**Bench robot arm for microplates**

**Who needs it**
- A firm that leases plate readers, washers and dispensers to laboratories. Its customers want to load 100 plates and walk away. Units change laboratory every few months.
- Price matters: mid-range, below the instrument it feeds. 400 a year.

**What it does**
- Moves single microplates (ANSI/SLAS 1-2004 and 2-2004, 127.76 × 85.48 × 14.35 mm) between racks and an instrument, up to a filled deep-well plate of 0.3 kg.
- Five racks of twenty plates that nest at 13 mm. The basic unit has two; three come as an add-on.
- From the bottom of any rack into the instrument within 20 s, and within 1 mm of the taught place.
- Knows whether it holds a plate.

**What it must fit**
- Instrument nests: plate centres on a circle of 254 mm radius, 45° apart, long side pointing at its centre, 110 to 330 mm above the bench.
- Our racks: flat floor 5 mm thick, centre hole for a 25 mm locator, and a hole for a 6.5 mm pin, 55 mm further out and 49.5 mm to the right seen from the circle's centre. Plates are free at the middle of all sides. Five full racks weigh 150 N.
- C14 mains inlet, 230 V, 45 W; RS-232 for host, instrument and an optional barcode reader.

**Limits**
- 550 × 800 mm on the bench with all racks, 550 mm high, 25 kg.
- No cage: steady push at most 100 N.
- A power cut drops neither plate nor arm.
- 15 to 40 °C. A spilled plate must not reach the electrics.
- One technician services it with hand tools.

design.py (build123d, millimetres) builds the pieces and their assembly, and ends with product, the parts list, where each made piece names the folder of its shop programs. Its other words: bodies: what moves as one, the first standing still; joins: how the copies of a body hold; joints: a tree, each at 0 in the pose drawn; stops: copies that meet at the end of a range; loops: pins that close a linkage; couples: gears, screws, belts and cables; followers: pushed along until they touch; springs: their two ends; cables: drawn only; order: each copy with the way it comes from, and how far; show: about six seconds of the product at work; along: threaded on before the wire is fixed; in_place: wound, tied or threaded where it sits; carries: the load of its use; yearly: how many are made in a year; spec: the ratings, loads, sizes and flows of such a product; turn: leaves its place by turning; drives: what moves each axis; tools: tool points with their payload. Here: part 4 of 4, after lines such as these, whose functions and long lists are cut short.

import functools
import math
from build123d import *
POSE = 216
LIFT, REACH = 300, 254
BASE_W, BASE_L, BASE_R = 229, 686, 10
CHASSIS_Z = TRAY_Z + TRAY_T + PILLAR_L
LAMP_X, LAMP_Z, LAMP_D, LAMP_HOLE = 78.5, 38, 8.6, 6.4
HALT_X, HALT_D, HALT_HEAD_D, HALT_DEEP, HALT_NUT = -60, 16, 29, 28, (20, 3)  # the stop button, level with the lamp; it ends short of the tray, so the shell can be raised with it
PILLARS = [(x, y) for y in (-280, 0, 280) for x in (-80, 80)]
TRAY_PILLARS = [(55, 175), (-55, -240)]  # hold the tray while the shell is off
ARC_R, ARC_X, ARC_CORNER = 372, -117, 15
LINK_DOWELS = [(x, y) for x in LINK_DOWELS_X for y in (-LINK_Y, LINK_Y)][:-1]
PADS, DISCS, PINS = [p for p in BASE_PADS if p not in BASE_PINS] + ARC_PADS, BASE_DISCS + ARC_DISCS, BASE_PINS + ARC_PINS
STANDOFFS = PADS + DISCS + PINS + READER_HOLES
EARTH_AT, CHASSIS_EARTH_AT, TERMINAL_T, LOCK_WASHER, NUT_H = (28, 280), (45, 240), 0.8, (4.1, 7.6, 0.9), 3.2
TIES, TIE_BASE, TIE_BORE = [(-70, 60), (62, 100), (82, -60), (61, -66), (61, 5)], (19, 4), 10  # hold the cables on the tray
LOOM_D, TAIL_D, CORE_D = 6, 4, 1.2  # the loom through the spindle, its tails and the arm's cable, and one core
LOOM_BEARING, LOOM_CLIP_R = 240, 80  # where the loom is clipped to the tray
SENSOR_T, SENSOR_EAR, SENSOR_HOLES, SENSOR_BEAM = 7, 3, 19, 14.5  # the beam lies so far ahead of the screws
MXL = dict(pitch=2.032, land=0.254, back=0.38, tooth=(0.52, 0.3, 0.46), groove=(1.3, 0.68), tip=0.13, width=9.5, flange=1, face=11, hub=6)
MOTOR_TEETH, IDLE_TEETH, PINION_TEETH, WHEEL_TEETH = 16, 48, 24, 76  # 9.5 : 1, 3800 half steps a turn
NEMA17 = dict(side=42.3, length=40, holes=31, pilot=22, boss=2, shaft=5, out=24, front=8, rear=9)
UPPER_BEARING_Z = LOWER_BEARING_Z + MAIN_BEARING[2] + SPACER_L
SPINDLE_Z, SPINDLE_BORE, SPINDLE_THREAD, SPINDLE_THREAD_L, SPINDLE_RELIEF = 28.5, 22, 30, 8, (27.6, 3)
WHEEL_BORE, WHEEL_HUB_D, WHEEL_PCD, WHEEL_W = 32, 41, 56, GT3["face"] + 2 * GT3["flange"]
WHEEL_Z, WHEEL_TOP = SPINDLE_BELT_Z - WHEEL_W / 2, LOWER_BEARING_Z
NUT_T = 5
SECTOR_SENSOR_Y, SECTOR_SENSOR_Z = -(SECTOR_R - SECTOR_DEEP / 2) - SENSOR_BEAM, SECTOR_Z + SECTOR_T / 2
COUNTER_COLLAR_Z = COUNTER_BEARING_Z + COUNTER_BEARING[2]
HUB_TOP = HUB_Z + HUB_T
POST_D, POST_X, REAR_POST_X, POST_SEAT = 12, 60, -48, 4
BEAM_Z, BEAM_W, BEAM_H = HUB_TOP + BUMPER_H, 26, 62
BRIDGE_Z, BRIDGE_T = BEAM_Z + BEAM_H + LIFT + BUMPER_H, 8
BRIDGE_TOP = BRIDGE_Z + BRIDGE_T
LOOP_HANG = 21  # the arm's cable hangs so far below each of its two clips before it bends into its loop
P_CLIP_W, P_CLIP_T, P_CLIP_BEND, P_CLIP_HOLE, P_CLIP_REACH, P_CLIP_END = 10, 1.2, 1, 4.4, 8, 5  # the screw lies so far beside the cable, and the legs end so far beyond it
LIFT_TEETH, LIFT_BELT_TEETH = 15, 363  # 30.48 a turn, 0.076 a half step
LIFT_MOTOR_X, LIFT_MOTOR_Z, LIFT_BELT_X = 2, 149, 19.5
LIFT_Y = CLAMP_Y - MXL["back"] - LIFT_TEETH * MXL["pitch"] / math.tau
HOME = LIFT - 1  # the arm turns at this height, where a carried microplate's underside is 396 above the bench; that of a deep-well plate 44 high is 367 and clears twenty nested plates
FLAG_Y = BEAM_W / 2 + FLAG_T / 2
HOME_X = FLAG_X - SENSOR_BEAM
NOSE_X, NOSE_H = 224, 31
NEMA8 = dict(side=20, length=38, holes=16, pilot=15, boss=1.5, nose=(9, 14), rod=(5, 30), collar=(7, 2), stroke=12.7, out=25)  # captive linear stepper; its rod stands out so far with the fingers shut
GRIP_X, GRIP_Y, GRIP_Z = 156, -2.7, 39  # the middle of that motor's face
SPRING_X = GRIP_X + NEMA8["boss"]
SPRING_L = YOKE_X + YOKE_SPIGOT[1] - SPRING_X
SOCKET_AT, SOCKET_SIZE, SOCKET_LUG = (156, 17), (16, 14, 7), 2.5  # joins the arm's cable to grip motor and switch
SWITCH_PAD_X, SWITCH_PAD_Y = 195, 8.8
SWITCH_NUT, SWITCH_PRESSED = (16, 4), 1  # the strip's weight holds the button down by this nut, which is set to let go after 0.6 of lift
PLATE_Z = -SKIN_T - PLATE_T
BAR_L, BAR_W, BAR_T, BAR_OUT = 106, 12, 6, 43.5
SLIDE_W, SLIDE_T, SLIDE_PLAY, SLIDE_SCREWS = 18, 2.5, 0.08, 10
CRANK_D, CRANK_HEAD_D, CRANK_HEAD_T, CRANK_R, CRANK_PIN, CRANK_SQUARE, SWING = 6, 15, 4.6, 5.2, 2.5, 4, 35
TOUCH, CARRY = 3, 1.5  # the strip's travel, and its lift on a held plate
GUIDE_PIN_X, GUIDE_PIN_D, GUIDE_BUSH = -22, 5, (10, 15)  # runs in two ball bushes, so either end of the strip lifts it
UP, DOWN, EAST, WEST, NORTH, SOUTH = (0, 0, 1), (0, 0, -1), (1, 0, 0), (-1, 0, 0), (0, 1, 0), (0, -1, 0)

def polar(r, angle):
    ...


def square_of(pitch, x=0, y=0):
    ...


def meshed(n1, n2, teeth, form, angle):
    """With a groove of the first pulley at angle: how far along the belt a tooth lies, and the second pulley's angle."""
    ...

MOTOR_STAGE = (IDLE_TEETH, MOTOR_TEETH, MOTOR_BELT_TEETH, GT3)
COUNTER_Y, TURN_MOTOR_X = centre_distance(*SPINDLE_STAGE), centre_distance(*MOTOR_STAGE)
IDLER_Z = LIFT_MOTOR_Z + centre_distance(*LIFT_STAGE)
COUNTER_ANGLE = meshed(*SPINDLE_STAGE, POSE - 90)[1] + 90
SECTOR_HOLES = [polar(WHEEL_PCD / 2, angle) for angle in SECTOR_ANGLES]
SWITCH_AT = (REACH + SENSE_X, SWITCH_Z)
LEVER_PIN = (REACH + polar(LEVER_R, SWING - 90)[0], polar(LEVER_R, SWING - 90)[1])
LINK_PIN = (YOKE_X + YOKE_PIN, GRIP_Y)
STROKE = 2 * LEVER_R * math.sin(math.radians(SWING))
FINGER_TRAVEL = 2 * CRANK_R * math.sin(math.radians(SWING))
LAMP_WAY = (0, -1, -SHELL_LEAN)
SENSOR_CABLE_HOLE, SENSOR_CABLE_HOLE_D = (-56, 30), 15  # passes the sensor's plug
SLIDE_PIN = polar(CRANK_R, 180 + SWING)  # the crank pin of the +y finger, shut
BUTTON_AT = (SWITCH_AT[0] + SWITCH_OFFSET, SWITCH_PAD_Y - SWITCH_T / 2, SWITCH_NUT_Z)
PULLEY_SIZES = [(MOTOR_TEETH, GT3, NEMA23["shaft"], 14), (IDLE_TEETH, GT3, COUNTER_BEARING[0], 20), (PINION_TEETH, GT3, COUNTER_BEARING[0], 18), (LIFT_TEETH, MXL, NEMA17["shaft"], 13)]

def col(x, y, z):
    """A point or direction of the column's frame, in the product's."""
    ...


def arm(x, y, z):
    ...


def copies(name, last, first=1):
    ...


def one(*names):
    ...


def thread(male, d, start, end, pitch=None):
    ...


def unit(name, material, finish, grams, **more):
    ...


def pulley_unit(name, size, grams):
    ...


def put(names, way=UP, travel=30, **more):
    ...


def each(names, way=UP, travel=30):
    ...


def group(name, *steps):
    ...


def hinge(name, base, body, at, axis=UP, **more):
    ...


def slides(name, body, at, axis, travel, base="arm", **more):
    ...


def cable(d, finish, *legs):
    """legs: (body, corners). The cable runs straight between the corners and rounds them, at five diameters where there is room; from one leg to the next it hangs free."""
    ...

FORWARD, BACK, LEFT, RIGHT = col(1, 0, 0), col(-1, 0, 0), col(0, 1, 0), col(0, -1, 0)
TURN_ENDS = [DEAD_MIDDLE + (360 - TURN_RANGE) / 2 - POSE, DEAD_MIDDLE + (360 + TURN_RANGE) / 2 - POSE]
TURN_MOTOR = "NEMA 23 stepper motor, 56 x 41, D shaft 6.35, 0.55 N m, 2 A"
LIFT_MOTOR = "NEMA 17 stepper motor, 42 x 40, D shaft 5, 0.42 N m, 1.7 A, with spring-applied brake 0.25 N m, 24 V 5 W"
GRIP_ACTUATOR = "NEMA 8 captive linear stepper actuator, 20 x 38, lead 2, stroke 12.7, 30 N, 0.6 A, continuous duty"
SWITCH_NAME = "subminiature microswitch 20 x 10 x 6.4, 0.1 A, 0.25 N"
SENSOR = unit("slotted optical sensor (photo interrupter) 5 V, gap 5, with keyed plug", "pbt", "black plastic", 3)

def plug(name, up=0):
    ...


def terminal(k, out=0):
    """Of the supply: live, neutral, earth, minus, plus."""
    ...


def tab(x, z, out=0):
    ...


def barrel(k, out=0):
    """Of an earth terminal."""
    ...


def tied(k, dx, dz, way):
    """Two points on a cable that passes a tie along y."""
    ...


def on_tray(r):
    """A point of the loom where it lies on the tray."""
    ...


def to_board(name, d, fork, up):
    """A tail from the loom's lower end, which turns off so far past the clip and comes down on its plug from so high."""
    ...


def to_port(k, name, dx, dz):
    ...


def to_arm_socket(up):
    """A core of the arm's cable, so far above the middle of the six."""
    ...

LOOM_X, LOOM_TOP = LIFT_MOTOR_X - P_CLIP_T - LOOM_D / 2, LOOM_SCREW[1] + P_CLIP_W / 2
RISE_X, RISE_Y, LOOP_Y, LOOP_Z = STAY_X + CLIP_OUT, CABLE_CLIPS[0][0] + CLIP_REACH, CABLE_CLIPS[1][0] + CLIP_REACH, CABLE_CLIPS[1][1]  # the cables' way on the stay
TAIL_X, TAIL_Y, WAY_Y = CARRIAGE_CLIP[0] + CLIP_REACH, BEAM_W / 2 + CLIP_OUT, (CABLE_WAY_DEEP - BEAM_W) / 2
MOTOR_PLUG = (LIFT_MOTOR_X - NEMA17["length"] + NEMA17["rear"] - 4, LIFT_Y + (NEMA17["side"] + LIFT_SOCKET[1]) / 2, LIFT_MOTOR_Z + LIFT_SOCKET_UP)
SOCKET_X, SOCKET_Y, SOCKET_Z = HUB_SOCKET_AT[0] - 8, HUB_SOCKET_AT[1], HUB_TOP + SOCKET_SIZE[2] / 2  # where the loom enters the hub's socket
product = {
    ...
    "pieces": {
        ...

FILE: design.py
        "Main bearing inner ring": unit("ball bearing 6907-2Z, 35 x 55 x 10", "bearing steel", "ground steel", 25),
        "Housing circlip": unit("internal circlip DIN 472, 55 x 2", "spring steel", "blackened steel", 8, flexible=True),
        "Pulley key": unit("parallel key DIN 6885 A 5 x 5 x 14", "steel C45", "steel", 2.5),
        "Spindle lock nut, thread lock": unit("slotted lock nut M30x1.5, 38 x 5", "steel", "zinc steel", 15, threads=[thread(False, SPINDLE_THREAD, (0, 0, 0), (0, 0, NUT_T), 1.5)]),
        "Turn motor": unit(TURN_MOTOR, "laminated steel", "black paint", 430), "Turn motor shaft": unit(TURN_MOTOR, "stainless steel 303", "ground steel", 20),
        "Lift motor": unit(LIFT_MOTOR, "laminated steel", "black paint", 425, threads=[thread(False, 3, (x, y, 0), (x, y, -4.5)) for x, y in square_of(NEMA17["holes"])]),
        "Lift motor shaft": unit(LIFT_MOTOR, "stainless steel 303", "ground steel", 10),
        "Motor pulley": pulley_unit("3GT, 3 mm pitch", PULLEY_SIZES[0], 7), "Large counter pulley": pulley_unit("3GT, 3 mm pitch", PULLEY_SIZES[1], 58),
        "Small counter pulley": pulley_unit("3GT, 3 mm pitch", PULLEY_SIZES[2], 16), "Lift pulley": pulley_unit("MXL 2.032 mm pitch", PULLEY_SIZES[3], 4),
        "Spindle pulley": unit(f"timing pulley 3GT, 3 mm pitch, {WHEEL_TEETH} teeth, flanged, bore {WHEEL_BORE} with keyway, three side holes M3", "aluminium 6061", "aluminium", 128,
                               threads=[thread(False, 3, (x, y, WHEEL_W / 2), (x, y, -WHEEL_W / 2)) for x, y in SECTOR_HOLES]),
        "Motor belt": unit("timing belt 3GT, 3 mm pitch, 9 wide, endless, 225 long", "rubber", "black rubber", 4.5, flexible=True),
        "Spindle belt": unit("timing belt 3GT, 3 mm pitch, 9 wide, endless, 339 long", "rubber", "black rubber", 6.7, flexible=True),
        "Lift belt": unit("timing belt MXL, 2.032 mm pitch, 9.5 wide, open length, 363 teeth", "rubber", "black rubber", 8.2, flexible=True),
        "Belt clamp": unit("toothed belt clamping plate MXL 9.5", "aluminium 6061", "aluminium", 4),
        "Idler wheel": unit("toothed idler MXL 15 teeth with ball bearings, bore 3", "aluminium 6061", "aluminium", 3),
        "Idler inner race": unit("toothed idler MXL 15 teeth with ball bearings, bore 3", "bearing steel", "ground steel", 1.3),
        "Sector sensor": SENSOR, "Lift home sensor": SENSOR,
        **{name: unit(f"black nylon cable clip, P form, for {d} mm", "pa6", "black plastic", grams) for name, d, grams in (("Cable clip", TAIL_D, 0.55), ("Loom clip", LOOM_D, 0.7), ("Riser clip", 2 * TAIL_D, 0.8))},
        "Flat clip": unit("nylon flat cable clamp for ribbon 7.5 wide, M3", "pa6", "black plastic", 0.5),
        "Spindle liner": unit("flanged plastic bush 20 x 22 x 10", "pa6", "dark grey plastic", 0.9),
        "Cable tie": unit("self-adhesive cable tie base 19 x 19, with tie 3.6", "pa6", "white plastic", 1.3),
        "Ball bush": unit("linear ball bush 12 x 21 x 30, standard, 410 N", "bearing steel", "ground steel", 32),
        "Guide bush": unit("linear ball bush 5 x 10 x 15, standard, 167 N", "bearing steel", "ground steel", 4),
        "Crank bush": unit("flanged plastic bush 6 x 8 x 6", "pa6", "dark grey plastic", 0.3),
        "Grip motor": unit(GRIP_ACTUATOR, "laminated steel", "black paint", 80, threads=[thread(False, 2, (x, y, 0), (x, y, -3.2)) for x, y in square_of(NEMA8["holes"])]),
        "Grip motor rod": unit(GRIP_ACTUATOR, "stainless steel 303", "ground steel", 5, threads=[thread(False, 3, (0, 0, 0), (0, 0, -7))]),
        "Socket": unit("keyed connector, 6 poles, 2 mm pitch, 2 A, with screw lug", "pa6", "white plastic", 1.5),
        "Contact switch": unit(SWITCH_NAME, "pbt", "black plastic", 1.6), "Contact switch button": unit(SWITCH_NAME, "pbt", "red plastic", 0.02),
    },
    "bodies": {
        "base": ["Chassis-1"],
        "turn rotor": one("Turn motor shaft", "Motor pulley", "Pulley set screw, thread lock"),
        "countershaft": one("Countershaft", "Large counter pulley", "Small counter pulley") + copies("Pulley set screw, thread lock", 3, 2) + copies("Counter bearing inner ring", 2),
        "column": one("Spindle", "Inner spacer", "Pulley key", "Spindle pulley", "Spindle lock nut, thread lock", "Sector disc", "Hub", "Hub dowel", "Stop pin", "Top bridge", "Stay",
                      "Lift motor bracket", "Lift motor", "Idler fork", "Idler inner race", "Idler axle, thread lock", "Lift home sensor", "Front column cover", "Rear column cover")
        + one("Lift belt", "Spindle plug")
        + [c for name, count in (("Main bearing inner ring", 2), ("Spindle liner", 2), ("Sector screw, thread lock", 3), ("Hub screw", 4), ("Post", 2), ("Post screw", 4), ("Lift bumper", 2),
                                 ("Stay screw, thread lock", 4), ("Mount screw", 2), ("Lift motor screw, thread lock", 4), ("Fork screw", 2), ("Tension screw, thread lock", 2), ("Home sensor screw", 2),
                                 ("Riser clip", 2), ("Cable clip", 2), ("Clip washer", 5), ("Clip screw", 5), ("Cover lug", 4), ("Lug washer", 2), ("Lug screw", 2), ("Lug shoulder screw, thread lock", 2), ("Rear cover screw", 2)) for c in copies(name, count)]
        + ["Loom clip-2", "Socket-2", "Hub socket screw-1"],
        "lift rotor": one("Lift motor shaft", "Lift pulley") + ["Pulley set screw, thread lock-4"],
        "idler": one("Idler wheel"),
        "arm": one("Carriage", "Rear guide", "Belt clamp", "Home flag", "Flat clip", "Arm spine", "Arm cover", "Arm lid", "Grip motor bracket", "Grip motor",
                   "Grip spring", "Contact switch", "Socket", "Arm socket screw", "Gripper plate")
        + [c for name, count in (("Ball bush", 2), ("Guide screw", 2), ("Clamp screw, thread lock", 2), ("Flag screw", 2), ("Lap screw", 4), ("Lap dowel", 2), ("Arm screw", 8), ("Cover pin", 2),
                                 ("Grip bracket screw, thread lock", 2), ("Grip motor screw, thread lock", 4), ("Switch screw", 2), ("Crank bush", 2), ("Guide bush", 2),
                                 ("Gripper bar", 2), ("Gripper screw", 4)) for c in copies(name, count)]
        + ["Cable clip-3"] + copies("Clip washer", 7, 6) + copies("Clip screw", 7, 6),
        "rod": one("Grip motor rod", "Draw screw, thread lock", "Grip yoke", "Yoke pin"),  # the spring keeps the yoke against the screw's head; on a plate the fingers stop, and the screw runs on
        "link": one("Grip link"),
        "crank": one("Crank", "Crank lever", "Lever washer", "Lever screw, thread lock", "Link shoulder screw, thread lock") + copies("Crank pin", 2),
        "left finger": one("Finger slide", "Finger", "Finger pad") + copies("Finger screw, thread lock", 2),
        "right finger": ["Finger slide-2", "Finger-2", "Finger pad-2"] + copies("Finger screw, thread lock", 4, 3),
        "sensing strip": one("Sensing strip", "Sensing pin", "Switch nut, thread lock", "Guide pin", "Guide pin clip") + copies("Strip screw, thread lock", 2),
        "switch button": one("Contact switch button"),
    },
    "joins": [
        *[[c, "Electronics tray-1", "press"] for c in copies("Board standoff", 6) + one("Earth stud", "Loom stud")],  # self-clinching: the sheet flows into a groove under their heads
        *[[c, "Arm cover-1", "press"] for c in copies("Cover pin", 2)],
        ["Mains inlet-1", "Electronics tray-1", "snap"], ["Lamp bezel-1", "Base shell-1", "snap"], ["Lamp lens-1", "Lamp bezel-1", "press"],  # lens and bezel come as one lamp
        ["Stop button head-1", "Stop button-1", "press"],  # they come as one button
        ["Housing circlip-1", "Spindle housing-1", "snap"],
        *[[c, "Spindle housing-1", "press"] for c in copies("Main bearing outer ring", 2)],
        *[[c, "Countershaft-1", "press"] for c in copies("Counter bearing inner ring", 2)],
        *[[c, "Spindle-1", "press"] for c in ["Hub dowel-1"] + copies("Spindle liner", 2)], ["Stop pin-1", "Hub-1", "press"], ["Spindle plug-1", "Hub-1", "press"],
        *[[f"Link dowel-{k}", "Chassis-1" if x > ARC_X else "Expansion chassis-1", "press"] for k, (x, _) in enumerate(LINK_DOWELS, 1)],
        ["Rim seal-1", "Chassis-1", "glue"], *[[f"Notch seal-{k}", f"Link bar-{k}", "glue"] for k in (1, 2)],
        *[[c, "Electronics tray-1", "glue"] for c in copies("Cable tie", len(TIES))],
        ["Lift bumper-1", "Hub-1", "glue"], ["Lift bumper-2", "Top bridge-1", "glue"],
        *[[c, "Front column cover-1", "glue"] for c in copies("Cover lug", 4)],
        *[[c, "Carriage-1", "glue"] for c in copies("Ball bush", 2)], *[[c, "Carriage-1", "press"] for c in copies("Lap dowel", 2)],
        *[[c, "Arm spine-1", "press"] for c in copies("Crank bush", 2)],
        *[[c, "Crank-1", "press"] for c in copies("Crank pin", 2)],
        ["Yoke pin-1", "Grip yoke-1", "press"], ["Switch nut, thread lock-1", "Sensing pin-1", "glue"], ["Guide pin clip-1", "Guide pin-1", "snap"],
        *[[f"Finger pad-{k}", f"Finger-{k}", "glue"] for k in (1, 2)],
    ],
    "joints": [
        hinge("turn", "base", "column", (0, 0, UPPER_BEARING_Z), range=TURN_ENDS),
        hinge("countershaft", "base", "countershaft", (0, COUNTER_Y, COUNTER_COLLAR_Z)),
        hinge("turn rotor", "base", "turn rotor", (TURN_MOTOR_X, COUNTER_Y, CHASSIS_Z)),
        slides("lift", "arm", arm(POST_X, 0, BEAM_H / 2), UP, LIFT, "column"),
        hinge("lift rotor", "column", "lift rotor", col(LIFT_MOTOR_X, LIFT_Y, LIFT_MOTOR_Z), FORWARD),
        hinge("idler", "column", "idler", col(LIFT_BELT_X, LIFT_Y, IDLER_Z), FORWARD),
        slides("grip", "rod", arm(GRIP_X, GRIP_Y, GRIP_Z), BACK, STROKE),
        hinge("link", "rod", "link", arm(*LINK_PIN, GRIP_Z)),
        hinge("crank", "arm", "crank", arm(REACH, 0, NOSE_H / 2), range=[-2 * SWING, 0]),
        slides("left finger", "left finger", arm(REACH, BAR_OUT / 2, PLATE_Z - SLIDE_T / 2), LEFT, FINGER_TRAVEL),
        slides("right finger", "right finger", arm(REACH, -BAR_OUT / 2, PLATE_Z - SLIDE_T / 2), RIGHT, FINGER_TRAVEL),
        slides("touch", "sensing strip", arm(REACH + GUIDE_PIN_X, 0, GUIDE_BUSH[1]), UP, TOUCH, holds_by="load"),
        slides("switch", "switch button", arm(*BUTTON_AT), UP, SWITCH_PRESSED),
    ],
    "stops": [
        *[{"joint": "turn", "at": end, "between": ["Stop pin-1", "Turn buffer-1"]} for end in TURN_ENDS],
        {"joint": "lift", "at": 0, "between": ["Carriage-1", "Lift bumper-1"]}, {"joint": "lift", "at": LIFT, "between": ["Carriage-1", "Lift bumper-2"]},
        {"joint": "grip", "at": 0, "between": ["Finger-1", "Gripper bar-1"]}, {"joint": "grip", "at": STROKE, "between": ["Grip motor rod-1", "Grip motor-1"]},
        {"joint": "touch", "at": 0, "between": ["Guide pin clip-1", "Arm spine-1"]}, {"joint": "touch", "at": TOUCH, "between": ["Sensing pin-1", "Arm spine-1"]},
    ],
    "loops": [
        {"between": ["link", "crank"], "at": arm(*LEVER_PIN, GRIP_Z), "axis": list(UP)},
        *[{"between": [body, "crank"], "type": "slot", "at": arm(REACH + s * SLIDE_PIN[0], s * SLIDE_PIN[1], PLATE_Z - 1), "axis": list(UP), "along": FORWARD}
          for body, s in (("left finger", 1), ("right finger", -1))],
    ],
    "couples": [
        {"follows": "countershaft", "drive": "turn", "between": ["Small counter pulley-1", "Spindle pulley-1"], "belt": "Spindle belt-1"},
        {"follows": "turn rotor", "drive": "countershaft", "between": ["Motor pulley-1", "Large counter pulley-1"], "belt": "Motor belt-1"},
        {"follows": "lift rotor", "drive": "lift", "ratio": 360 / (LIFT_TEETH * MXL["pitch"]), "between": ["Lift pulley-1", "Belt clamp-1"], "belt": "Lift belt-1"},
        {"follows": "idler", "drive": "lift rotor", "between": ["Idler wheel-1", "Lift pulley-1"], "belt": "Lift belt-1"},
    ],
    "followers": [{"joint": "switch", "between": ["Contact switch button-1", "Switch nut, thread lock-1"], "toward": 1}],
    "springs": [{"copy": "Grip spring-1", "from": ["arm", arm(SPRING_X, GRIP_Y, GRIP_Z)], "to": ["rod", arm(SPRING_X + SPRING_L, GRIP_Y, GRIP_Z)]}],
    "drives": [
        {"joint": "turn", "by": ["Turn motor-1", "Turn motor shaft-1"], "rated": 2.3, "peak": 3.5, "speed": 90},
        {"joint": "lift", "by": ["Lift motor-1", "Lift motor shaft-1"], "rated": 35, "peak": 40, "speed": 88, "brake": True},
        {"joint": "grip", "by": ["Grip motor-1", "Grip motor rod-1"], "rated": 20, "peak": 30, "speed": 15},  # it only opens; the spring shuts, with 10 N on each finger less friction, so a power cut drops no plate
    ],
    "carries": [{"on": copies("Rack pad", len(PADS + PINS)), "newtons": 150}],  # five racks, each with twenty filled plates
    "tools": [{"on": "Gripper plate-1", "at": arm(REACH, 0, PLATE_Z), "payload_kg": 0.3}],
    # Rails: mains 90-250 V through the inlet's fuse and switch, which cuts all drives, to the supply; 24 V 2.2 A from the supply to the board's J1
    #   (fuse 2 A, series diode), and on through the stop button's contact on J11 to all else; 5 V 1 A from the board's converter U1 for logic, sensors, transceivers and lamp. Tray, supply and chassis are earthed at one stud.
    #   With all three motors at work and the brake lifted, the board takes 29 W.
    # Grip motor: microstepping driver U2 at 0.6 A; contact switch: an input that opens on contact or on a broken core; both on J2 (JST PH, 2 mm), by the loom, the hub's socket and the arm's cable.
    # Lift motor: U3 at 1.15 A, with stall detection; its brake: transistor Q1, 0.21 A; both on J3 (JST XH, 2.5 mm), by the loom.
    #   Gate U8 shuts the brake without power, in a reset, on a stall of the lift and on any driver's fault; after a stall the lift is homed again.
    # Turn motor: U4 at 1.4 A, in sixteenth steps, J4, black cable.
    # Sector sensor J5, grey cable, and lift home sensor J6, by the loom: 5 V and one input each. Lamp: J7. Ports: RS-232 transceivers U6 and U7, J8 to J10, grey cables.
    "cables": [
        cable(2.4, "brown plastic", ("base", [tab(15.5, 7), tab(15.5, 7, 14), terminal(0, 14), terminal(0)])),
        cable(2.4, "blue plastic", ("base", [tab(15.5, -7), tab(15.5, -7, 10), terminal(1, 18), terminal(1)])),
        cable(2.4, "#9acd32 plastic", ("base", [tab(11.5, 0), tab(11.5, 0, 12), (16, 288, 42), (EARTH_AT[0], 316, 32), barrel(0, 18), barrel(0)])),
        cable(2.4, "#9acd32 plastic", ("base", [barrel(1), barrel(1, 16), (terminal(2)[0], 280, 18), terminal(2, 14), terminal(2)])),
        cable(2.4, "#9acd32 plastic", ("base", [barrel(2), barrel(2, 22), (62, 230, 36), (60, 285, 52), barrel(3, 22), barrel(3)])),
        *[cable(2.2, finish, ("base", [terminal(k), terminal(k, 18 + 4 * s), (-76 - 1.5 * s, 266 + 4 * s, 22), (-76 - 1.5 * s, 160, 26), (-70 - 1.5 * s, 125, 26), *tied(0, -1.2 * s, 0, -1),
                                       (-70 - 1.2 * s, -80, 22 + 2 * s), (plug("supply")[0] + 2 * s, -104, 42 + 2 * s), (plug("supply")[0] + 2 * s, plug("supply")[1], 42 + 2 * s), (plug("supply")[0] + 2 * s, *plug("supply")[1:])]))
          for k, s, finish in ((3, 1, "black plastic"), (4, -1, "red plastic"))],
        cable(4, "black rubber", ("base", [plug("turn"), plug("turn", 28), *tied(3, 0, 0, 1)[:1], *tied(4, 0, 0, 1)[1:], (TURN_MOTOR_X, 42, 35), (TURN_MOTOR_X, COUNTER_Y - 30, 35)])),
        cable(3, "grey plastic", ("base", [plug("sector"), plug("sector", 42), (0, -122, 60), (0, -92, SECTOR_SENSOR_Z), (0, SECTOR_SENSOR_Y - 6, SECTOR_SENSOR_Z)])),
        cable(2.5, "black plastic", ("base", [plug("lamp"), plug("lamp", 16), (56, -250, LAMP_Z), (66, -300, LAMP_Z), (LAMP_X, -328, LAMP_Z)])),
        cable(4, "black plastic", ("base", [plug("stop"), plug("stop", 22), (-25, -250, LAMP_Z), (HALT_X, -292, LAMP_Z), (HALT_X, -314, LAMP_Z)])),
        to_port(0, "host", -2, -1.2), to_port(1, "instrument", 0, 2.2), to_port(2, "barcode", 2, -1.2),
        # The loom is fifteen loose, finely stranded cores in a braid. It twists on the axis, over the 180 between its two clips, and ends in three plugs each way
        cable(LOOM_D, "black rubber", ("base", [on_tray(LOOM_CLIP_R + P_CLIP_W / 2), on_tray(0), (0, 0, WHEEL_TOP)]), ("column", [col(LOOM_X, 0, HUB_TOP), col(LOOM_X, 0, LOOM_TOP)])),
        to_board("grip", TAIL_D, 22, 30), to_board("lift", TAIL_D, 18, 34), to_board("home", 3, 35, 34),
        cable(TAIL_D, "grey plastic", ("column", [col(LOOM_X, 0, LOOM_TOP - 1), col(LOOM_X, *MOTOR_PLUG[1:]), col(*MOTOR_PLUG)])),
        cable(TAIL_D, "grey plastic", ("column", [col(LOOM_X, 0, LOOM_TOP), col(LOOM_X, 0, 159), col(SOCKET_X, SOCKET_Y, 159), col(SOCKET_X, SOCKET_Y, SOCKET_Z + 2)])),
        cable(TAIL_D, "grey plastic", ("column", [col(LOOM_X, 0, LOOM_TOP), col(LOOM_X, 0, 162), col(-28, 10, 162), col(RISE_X + TAIL_D, 10, 162), col(RISE_X + TAIL_D, RISE_Y, 196), col(RISE_X + TAIL_D, RISE_Y, 375),
                                                  col(RISE_X, RISE_Y, 405), col(RISE_X, RISE_Y, 434), col(*SENSOR_CABLE_HOLE, 468), col(*SENSOR_CABLE_HOLE, BRIDGE_Z + 2),
                                                  col(*SENSOR_CABLE_HOLE, BRIDGE_TOP + 12), col(HOME_X - 6, FLAG_Y, BRIDGE_TOP + SENSOR_T / 2)])),
        # The arm's cable is a chain cable of six cores. Between stay and carriage it hangs in a rolling loop, 235 long, of radius 26
        cable(TAIL_D, "grey plastic", ("column", [col(SOCKET_X - 8, SOCKET_Y, SOCKET_Z), col(-30, SOCKET_Y, SOCKET_Z), col(RISE_X, SOCKET_Y - 4, 131), col(RISE_X, RISE_Y, 131), col(RISE_X, RISE_Y, LOOP_Z + 20),
                                                  col(RISE_X, LOOP_Y, LOOP_Z + 20), col(RISE_X, LOOP_Y, LOOP_Z - P_CLIP_W / 2 - LOOP_HANG)]),
              ("arm", [arm(TAIL_X, TAIL_Y, 44 - LOOP_HANG), arm(TAIL_X, TAIL_Y, 57)])),
        # From the carriage's clip on, its cores lie side by side
        *[to_arm_socket((k - 2.5) * CORE_D) for k in range(6)],
        *[cable(CORE_D, f"{colour} plastic", ("arm", [arm(SOCKET_AT[0] - 10 + s, 4, 20), arm(SOCKET_AT[0] - 10 + s, GRIP_Y - s, 20), arm(GRIP_X - 33, GRIP_Y - s, 20), arm(GRIP_X - 33, GRIP_Y - s, GRIP_Z - 11)]))
          for s, colour in zip((-1.8, -0.6, 0.6, 1.8), ("red", "yellow", "orange", "black"))],
        *[cable(CORE_D, finish, ("arm", [arm(SOCKET_AT[0] - 7, 4, z), arm(SOCKET_AT[0] - 7, -2, z), arm(SOCKET_AT[0] + 12, -2, z), arm(SWITCH_PAD_X - 10, y, z), arm(SWITCH_AT[0] + x - 5, y, z),
                                         arm(SWITCH_AT[0] + x, 5, z)])) for x, y, z, finish in ((-8, 4.5, 12.4, "white plastic"), (0.8, 3, 11, "grey plastic"))],
    ],
    "order": [
        put("Chassis-1"),
        group("spindle bearing", put("Spindle housing-1"), put(one("Main bearing outer ring", "Main bearing inner ring"), UP, 45), *each(one("Outer spacer", "Inner spacer"), UP, 35),
              put(["Main bearing outer ring-2", "Main bearing inner ring-2"]), put("Housing circlip-1")),
        put("@spindle bearing"), put(copies("Housing screw", 4)), put(one("Turn buffer", "Turn buffer core")), put("Buffer screw-1"),
        group("spindle", put("Spindle-1"), put(["Hub dowel-1", "Spindle liner-2"]), put("Spindle liner-1", DOWN)), put("@spindle", UP, 80),
        group("spindle pulley", put("Spindle pulley-1"), put("Sector disc-1"), put(copies("Sector screw, thread lock", 3))),
        put("Pulley key-1", FORWARD, 10), put("@spindle pulley", DOWN, 40), put("Spindle lock nut, thread lock-1", DOWN),
        group("countershaft", put("Countershaft-1"), put(one("Counter bearing outer ring", "Counter bearing inner ring"), DOWN, 35), put("Counter spacer-1", UP, 45),
              put(["Counter bearing outer ring-2", "Counter bearing inner ring-2"], UP, 45), put("Countershaft block-1", DOWN, 50),
              put("Small counter pulley-1", DOWN), put("Pulley set screw, thread lock-3", (*polar(1, COUNTER_ANGLE), 0), 12)),
        put("@countershaft", DOWN, 40), {"put": ["Spindle belt-1"], "in_place": "wound"},  # endless: it is laid round both pulleys before the block is screwed on
        put(copies("Block washer", 2), DOWN), put(copies("Block screw", 2), DOWN, 35),
        group("sector sensor", put("Sensor bracket-1"), put("Sector sensor-1", EAST), put(copies("Sector sensor screw", 2), EAST)),
        put("@sector sensor", SOUTH), put(copies("Bracket screw", 2), DOWN, 15),
        put("Large counter pulley-1"), put("Pulley set screw, thread lock-2", (*polar(1, COUNTER_ANGLE), 0), 12),
        group("turn motor", put(one("Turn motor", "Turn motor shaft")), put("Motor pulley-1"), put("Pulley set screw, thread lock-1", (*polar(1, meshed(*MOTOR_STAGE, COUNTER_ANGLE)[1]), 0), 12)),
        put("@turn motor", DOWN), {"put": ["Motor belt-1"], "in_place": "wound"},  # endless: it is slipped over the pulleys while the motor is slack
        put(copies("Motor nut bar", 2)), put(copies("Turn motor screw, thread lock", 4), DOWN, 60),
        *each(["Earth terminal-4", "Earth washer-3", "Chassis earth screw-1"], DOWN),
        {"put": ["Rim seal-1"], "in_place": "wound"},
        put(copies("Link dowel", 5, 3), DOWN), put(copies("Link bar", 2), DOWN), put([f"Link screw-{k}" for k in (3, 4, 7, 8)], DOWN), put(copies("Notch seal", 2), DOWN),
        group("expansion chassis", put("Expansion chassis-1"), put(copies("Link dowel", 2), DOWN)), put("@expansion chassis"), put([f"Link screw-{k}" for k in (1, 2, 5, 6)], DOWN),
        put(copies("Base pillar", len(PILLARS + TRAY_PILLARS)) + copies("Expansion pillar", 4), DOWN), put(copies("Pad standoff", len(STANDOFFS))),
        group("electrics", put("Electronics tray-1"), put(copies("Board standoff", 6) + one("Earth stud", "Loom stud"), DOWN), put(copies("Cable tie", len(TIES))),
              *each(["Earth terminal-1", "Earth washer-1", "Earth nut-1", "Earth terminal-2", "Earth terminal-3", "Earth washer-2", "Earth nut-2"]),
              put("Mains inlet-1", NORTH, 40), put(copies("Serial port", 3), SOUTH), put(copies("Jack screw", 6), NORTH),
              put("Power supply-1"), put(copies("Supply screw", 4), DOWN), put("Controller board-1"), put(copies("Board screw", 6)),
              *each(one("Loom clip", "Loom washer", "Loom nut"))),  # the loom is plugged into the board and clipped down on the bench
        put("@electrics", DOWN, 70), put(copies("Tray screw", 2), DOWN),  # as the tray is raised, the loom's upper plugs go up through the spindle; all later wiring is done above the hub
        group("base shell", put("Base shell-1"), put(one("Lamp bezel", "Lamp lens"), LAMP_WAY),
              put(one("Stop button", "Stop button head"), LAMP_WAY), put("Stop button nut-1", [-v for v in LAMP_WAY])), put("@base shell", DOWN, 80), put("Expansion shell-1", DOWN, 80),
        put(copies("Foot", 10), DOWN), put(copies("Foot screw", 10), DOWN),
        put(one("Deck cover", "Expansion cover"), UP, 50), put(copies("Rack pad", len(PADS + PINS)) + copies("Locating disc", len(DISCS))),
        put(copies("Pad screw", len(PADS)) + copies("Disc screw", len(DISCS)) + copies("Rack pin", len(PINS))),
        group("hub", put("Hub-1"), put("Stop pin-1", DOWN), put("Stay-1"), put(copies("Stay screw, thread lock", 2), UP, 390),
              put(copies("Post", 2), UP, 390), put(copies("Post screw", 2), DOWN), put("Lift bumper-1")),
        put("@hub"), put(copies("Hub screw", 4)), put("Spindle plug-1"),
        group("lift motor", put("Lift motor bracket-1"), put(one("Lift motor", "Lift motor shaft"), BACK), put(copies("Lift motor screw, thread lock", 4), FORWARD)),
        put("@lift motor"), put(copies("Mount screw", 2)), put("Lift pulley-1", FORWARD, 22), put("Pulley set screw, thread lock-4", UP, 12),
        {"put": ["Loom clip-2"], "path": [col(-3, 0, 0), col(0, 90, 0)]}, {"put": ["Clip washer-1"], "path": [col(-3, 0, 0), col(0, 90, 0)]}, {"put": ["Clip screw-1"], "path": [col(-8, 0, 0), col(0, 90, 0)]},
        put("Socket-2"), put("Hub socket screw-1"),
        group("carriage", put("Carriage-1"), put("Ball bush-1", UP, 70), put("Ball bush-2", UP, 40), put(copies("Lap dowel", 2), RIGHT),
              put("Rear guide-1"), put(copies("Guide screw", 2)), put("Home flag-1", LEFT), put(copies("Flag screw", 2), LEFT),
              put(["Cable clip-3", "Flat clip-1"], LEFT), put(copies("Clip washer", 7, 6), LEFT), put(copies("Clip screw", 7, 6), LEFT)),  # with the arm's cable
        group("crank", put("Crank-1"), put(copies("Crank pin", 2), DOWN)),
        group("grip motor", put("Grip motor bracket-1"), put(one("Grip motor", "Grip motor rod"), BACK), put(copies("Grip motor screw, thread lock", 4), FORWARD),
              put("Grip spring-1", FORWARD, 40), put("Grip yoke-1", FORWARD), put("Draw screw, thread lock-1", FORWARD, 50), put("Grip link-1", FORWARD), put("Yoke pin-1")),
        group("arm cover", put("Arm cover-1"), put(copies("Cover pin", 2), LEFT)),
        *[group(f"finger {k}", put(f"Finger-{k}"), put(f"Finger pad-{k}", way), put(f"Finger slide-{k}"), put(copies("Finger screw, thread lock", 2 * k, 2 * k - 1)))
          for k, way in ((1, RIGHT), (2, LEFT))],
        group("sensing strip", put("Sensing strip-1"), put(one("Sensing pin", "Guide pin")), put(copies("Strip screw, thread lock", 2), DOWN)),

        group("arm", put("Arm spine-1"), put("Crank bush-1", DOWN), {"put": ["Crank bush-2"], "path": [[0, 0, 7], col(0, -30, 0)]},
              put("Guide bush-1", DOWN, 35), put("Guide bush-2", DOWN),
              put(one("Contact switch", "Contact switch button"), RIGHT), put(copies("Switch screw", 2), RIGHT), put("Socket-1", RIGHT), put("Arm socket screw-1", RIGHT),
              put("@carriage", LEFT), put(copies("Lap screw", 4), RIGHT), put("@crank", DOWN, 50),
              {"put": ["Crank lever-1"], "path": [[0, 0, 7], col(0, -30, 0)]}, {"put": ["Lever washer-1"], "path": [[0, 0, 1], col(0, -30, 0)]}, put("Lever screw, thread lock-1"),
              put("@grip motor", RIGHT), put(copies("Grip bracket screw, thread lock", 2), RIGHT), put("Link shoulder screw, thread lock-1"), put("@arm cover", LEFT, 40), put(copies("Arm screw", 2), LEFT),
              put("Gripper plate-1", DOWN), put(["@finger 1"], DOWN), put(["@finger 2"], DOWN), put(copies("Gripper bar", 2), DOWN), put(copies("Gripper screw", 4), DOWN),
              put("@sensing strip", DOWN, 50), put("Guide pin clip-1", RIGHT), {"put": ["Switch nut, thread lock-1"], "path": [[0, 0, SWITCH_NUT[1] + 0.2], col(0, -30, 0)]},
              put("Arm lid-1", RIGHT), put(copies("Arm screw", 8, 3), RIGHT)),
        put("@arm", UP, 390),
        group("bridge", put("Top bridge-1"), put("Lift bumper-2", DOWN), put("Lift home sensor-1"), put(copies("Home sensor screw", 2))),
        put("@bridge"), put(copies("Post screw", 4, 3)), put(copies("Stay screw, thread lock", 4, 3), BACK),
        group("idler", put("Idler fork-1"), put(one("Idler wheel", "Idler inner race")), put("Idler axle, thread lock-1", FORWARD), put(copies("Tension screw, thread lock", 2))),
        put("@idler"), {"put": ["Lift belt-1"], "in_place": "threaded"},  # an open length: it is drawn over the idler and round the pulley, and its ends meet on the carriage
        {"put": ["Belt clamp-1"], "path": [col(0, -1.5, 0), col(22, 0, 0), col(0, -60, 0)]}, put(copies("Clamp screw, thread lock", 2), RIGHT),
        put(copies("Fork screw", 2)),  # they lock the fork once the tension screws have raised it
        {"put": copies("Riser clip", 2) + copies("Cable clip", 2), "path": [col(3, 0, 0), col(0, -110, 0)]},  # round the cables, which are laid and plugged in now
        put(copies("Clip washer", 5, 2), FORWARD, 160), put(copies("Clip screw", 5, 2), FORWARD, 160),
        group("front cover", put("Front column cover-1"), put(copies("Cover lug", 4), BACK, 40)),
        {"put": ["@front cover"], "path": [col(95, 0, 0), [0, 0, 410]]},
        *[{"put": copies(name, 2), "path": [[0, 0, z], col(-100, 0, 0)]} for name, z in (("Lug washer", 2), ("Lug screw", 22), ("Lug shoulder screw, thread lock", -24))],
        put("Rear column cover-1", BACK, 90), put(copies("Rear cover screw", 2), BACK),
    ],
    "show": [
        {"move": {"lift": HOME}, "seconds": 1.4}, {"move": {"turn": 270 - POSE, "grip": STROKE}, "seconds": 0.8}, {"move": {"lift": 5}, "seconds": 1.4},
        {"move": {"touch": CARRY}, "seconds": 0.1}, {"move": {"grip": 0}, "seconds": 0.7},  # it finds the plate and grips; the strip stays lifted
        {"move": {"lift": HOME}, "seconds": 1.4}, {"move": {"turn": 360 - POSE}, "seconds": 1.2}, {"move": {"lift": 60}, "seconds": 1.1},
        {"move": {"grip": STROKE}, "seconds": 0.7}, {"move": {"touch": 0}, "seconds": 0.1},  # it lets go at the instrument's taught height
        {"move": {"lift": HOME}, "seconds": 1.1}, {"move": {"turn": 135 - POSE, "grip": 0}, "seconds": 2},
    ],
    "spec": {"grams": 18500, "volts": 230, "watts": 45, "size": [BASE_W / 2 + ARC_R, None, 515], "ambient": 40, "celsius": [15, 40]},
}
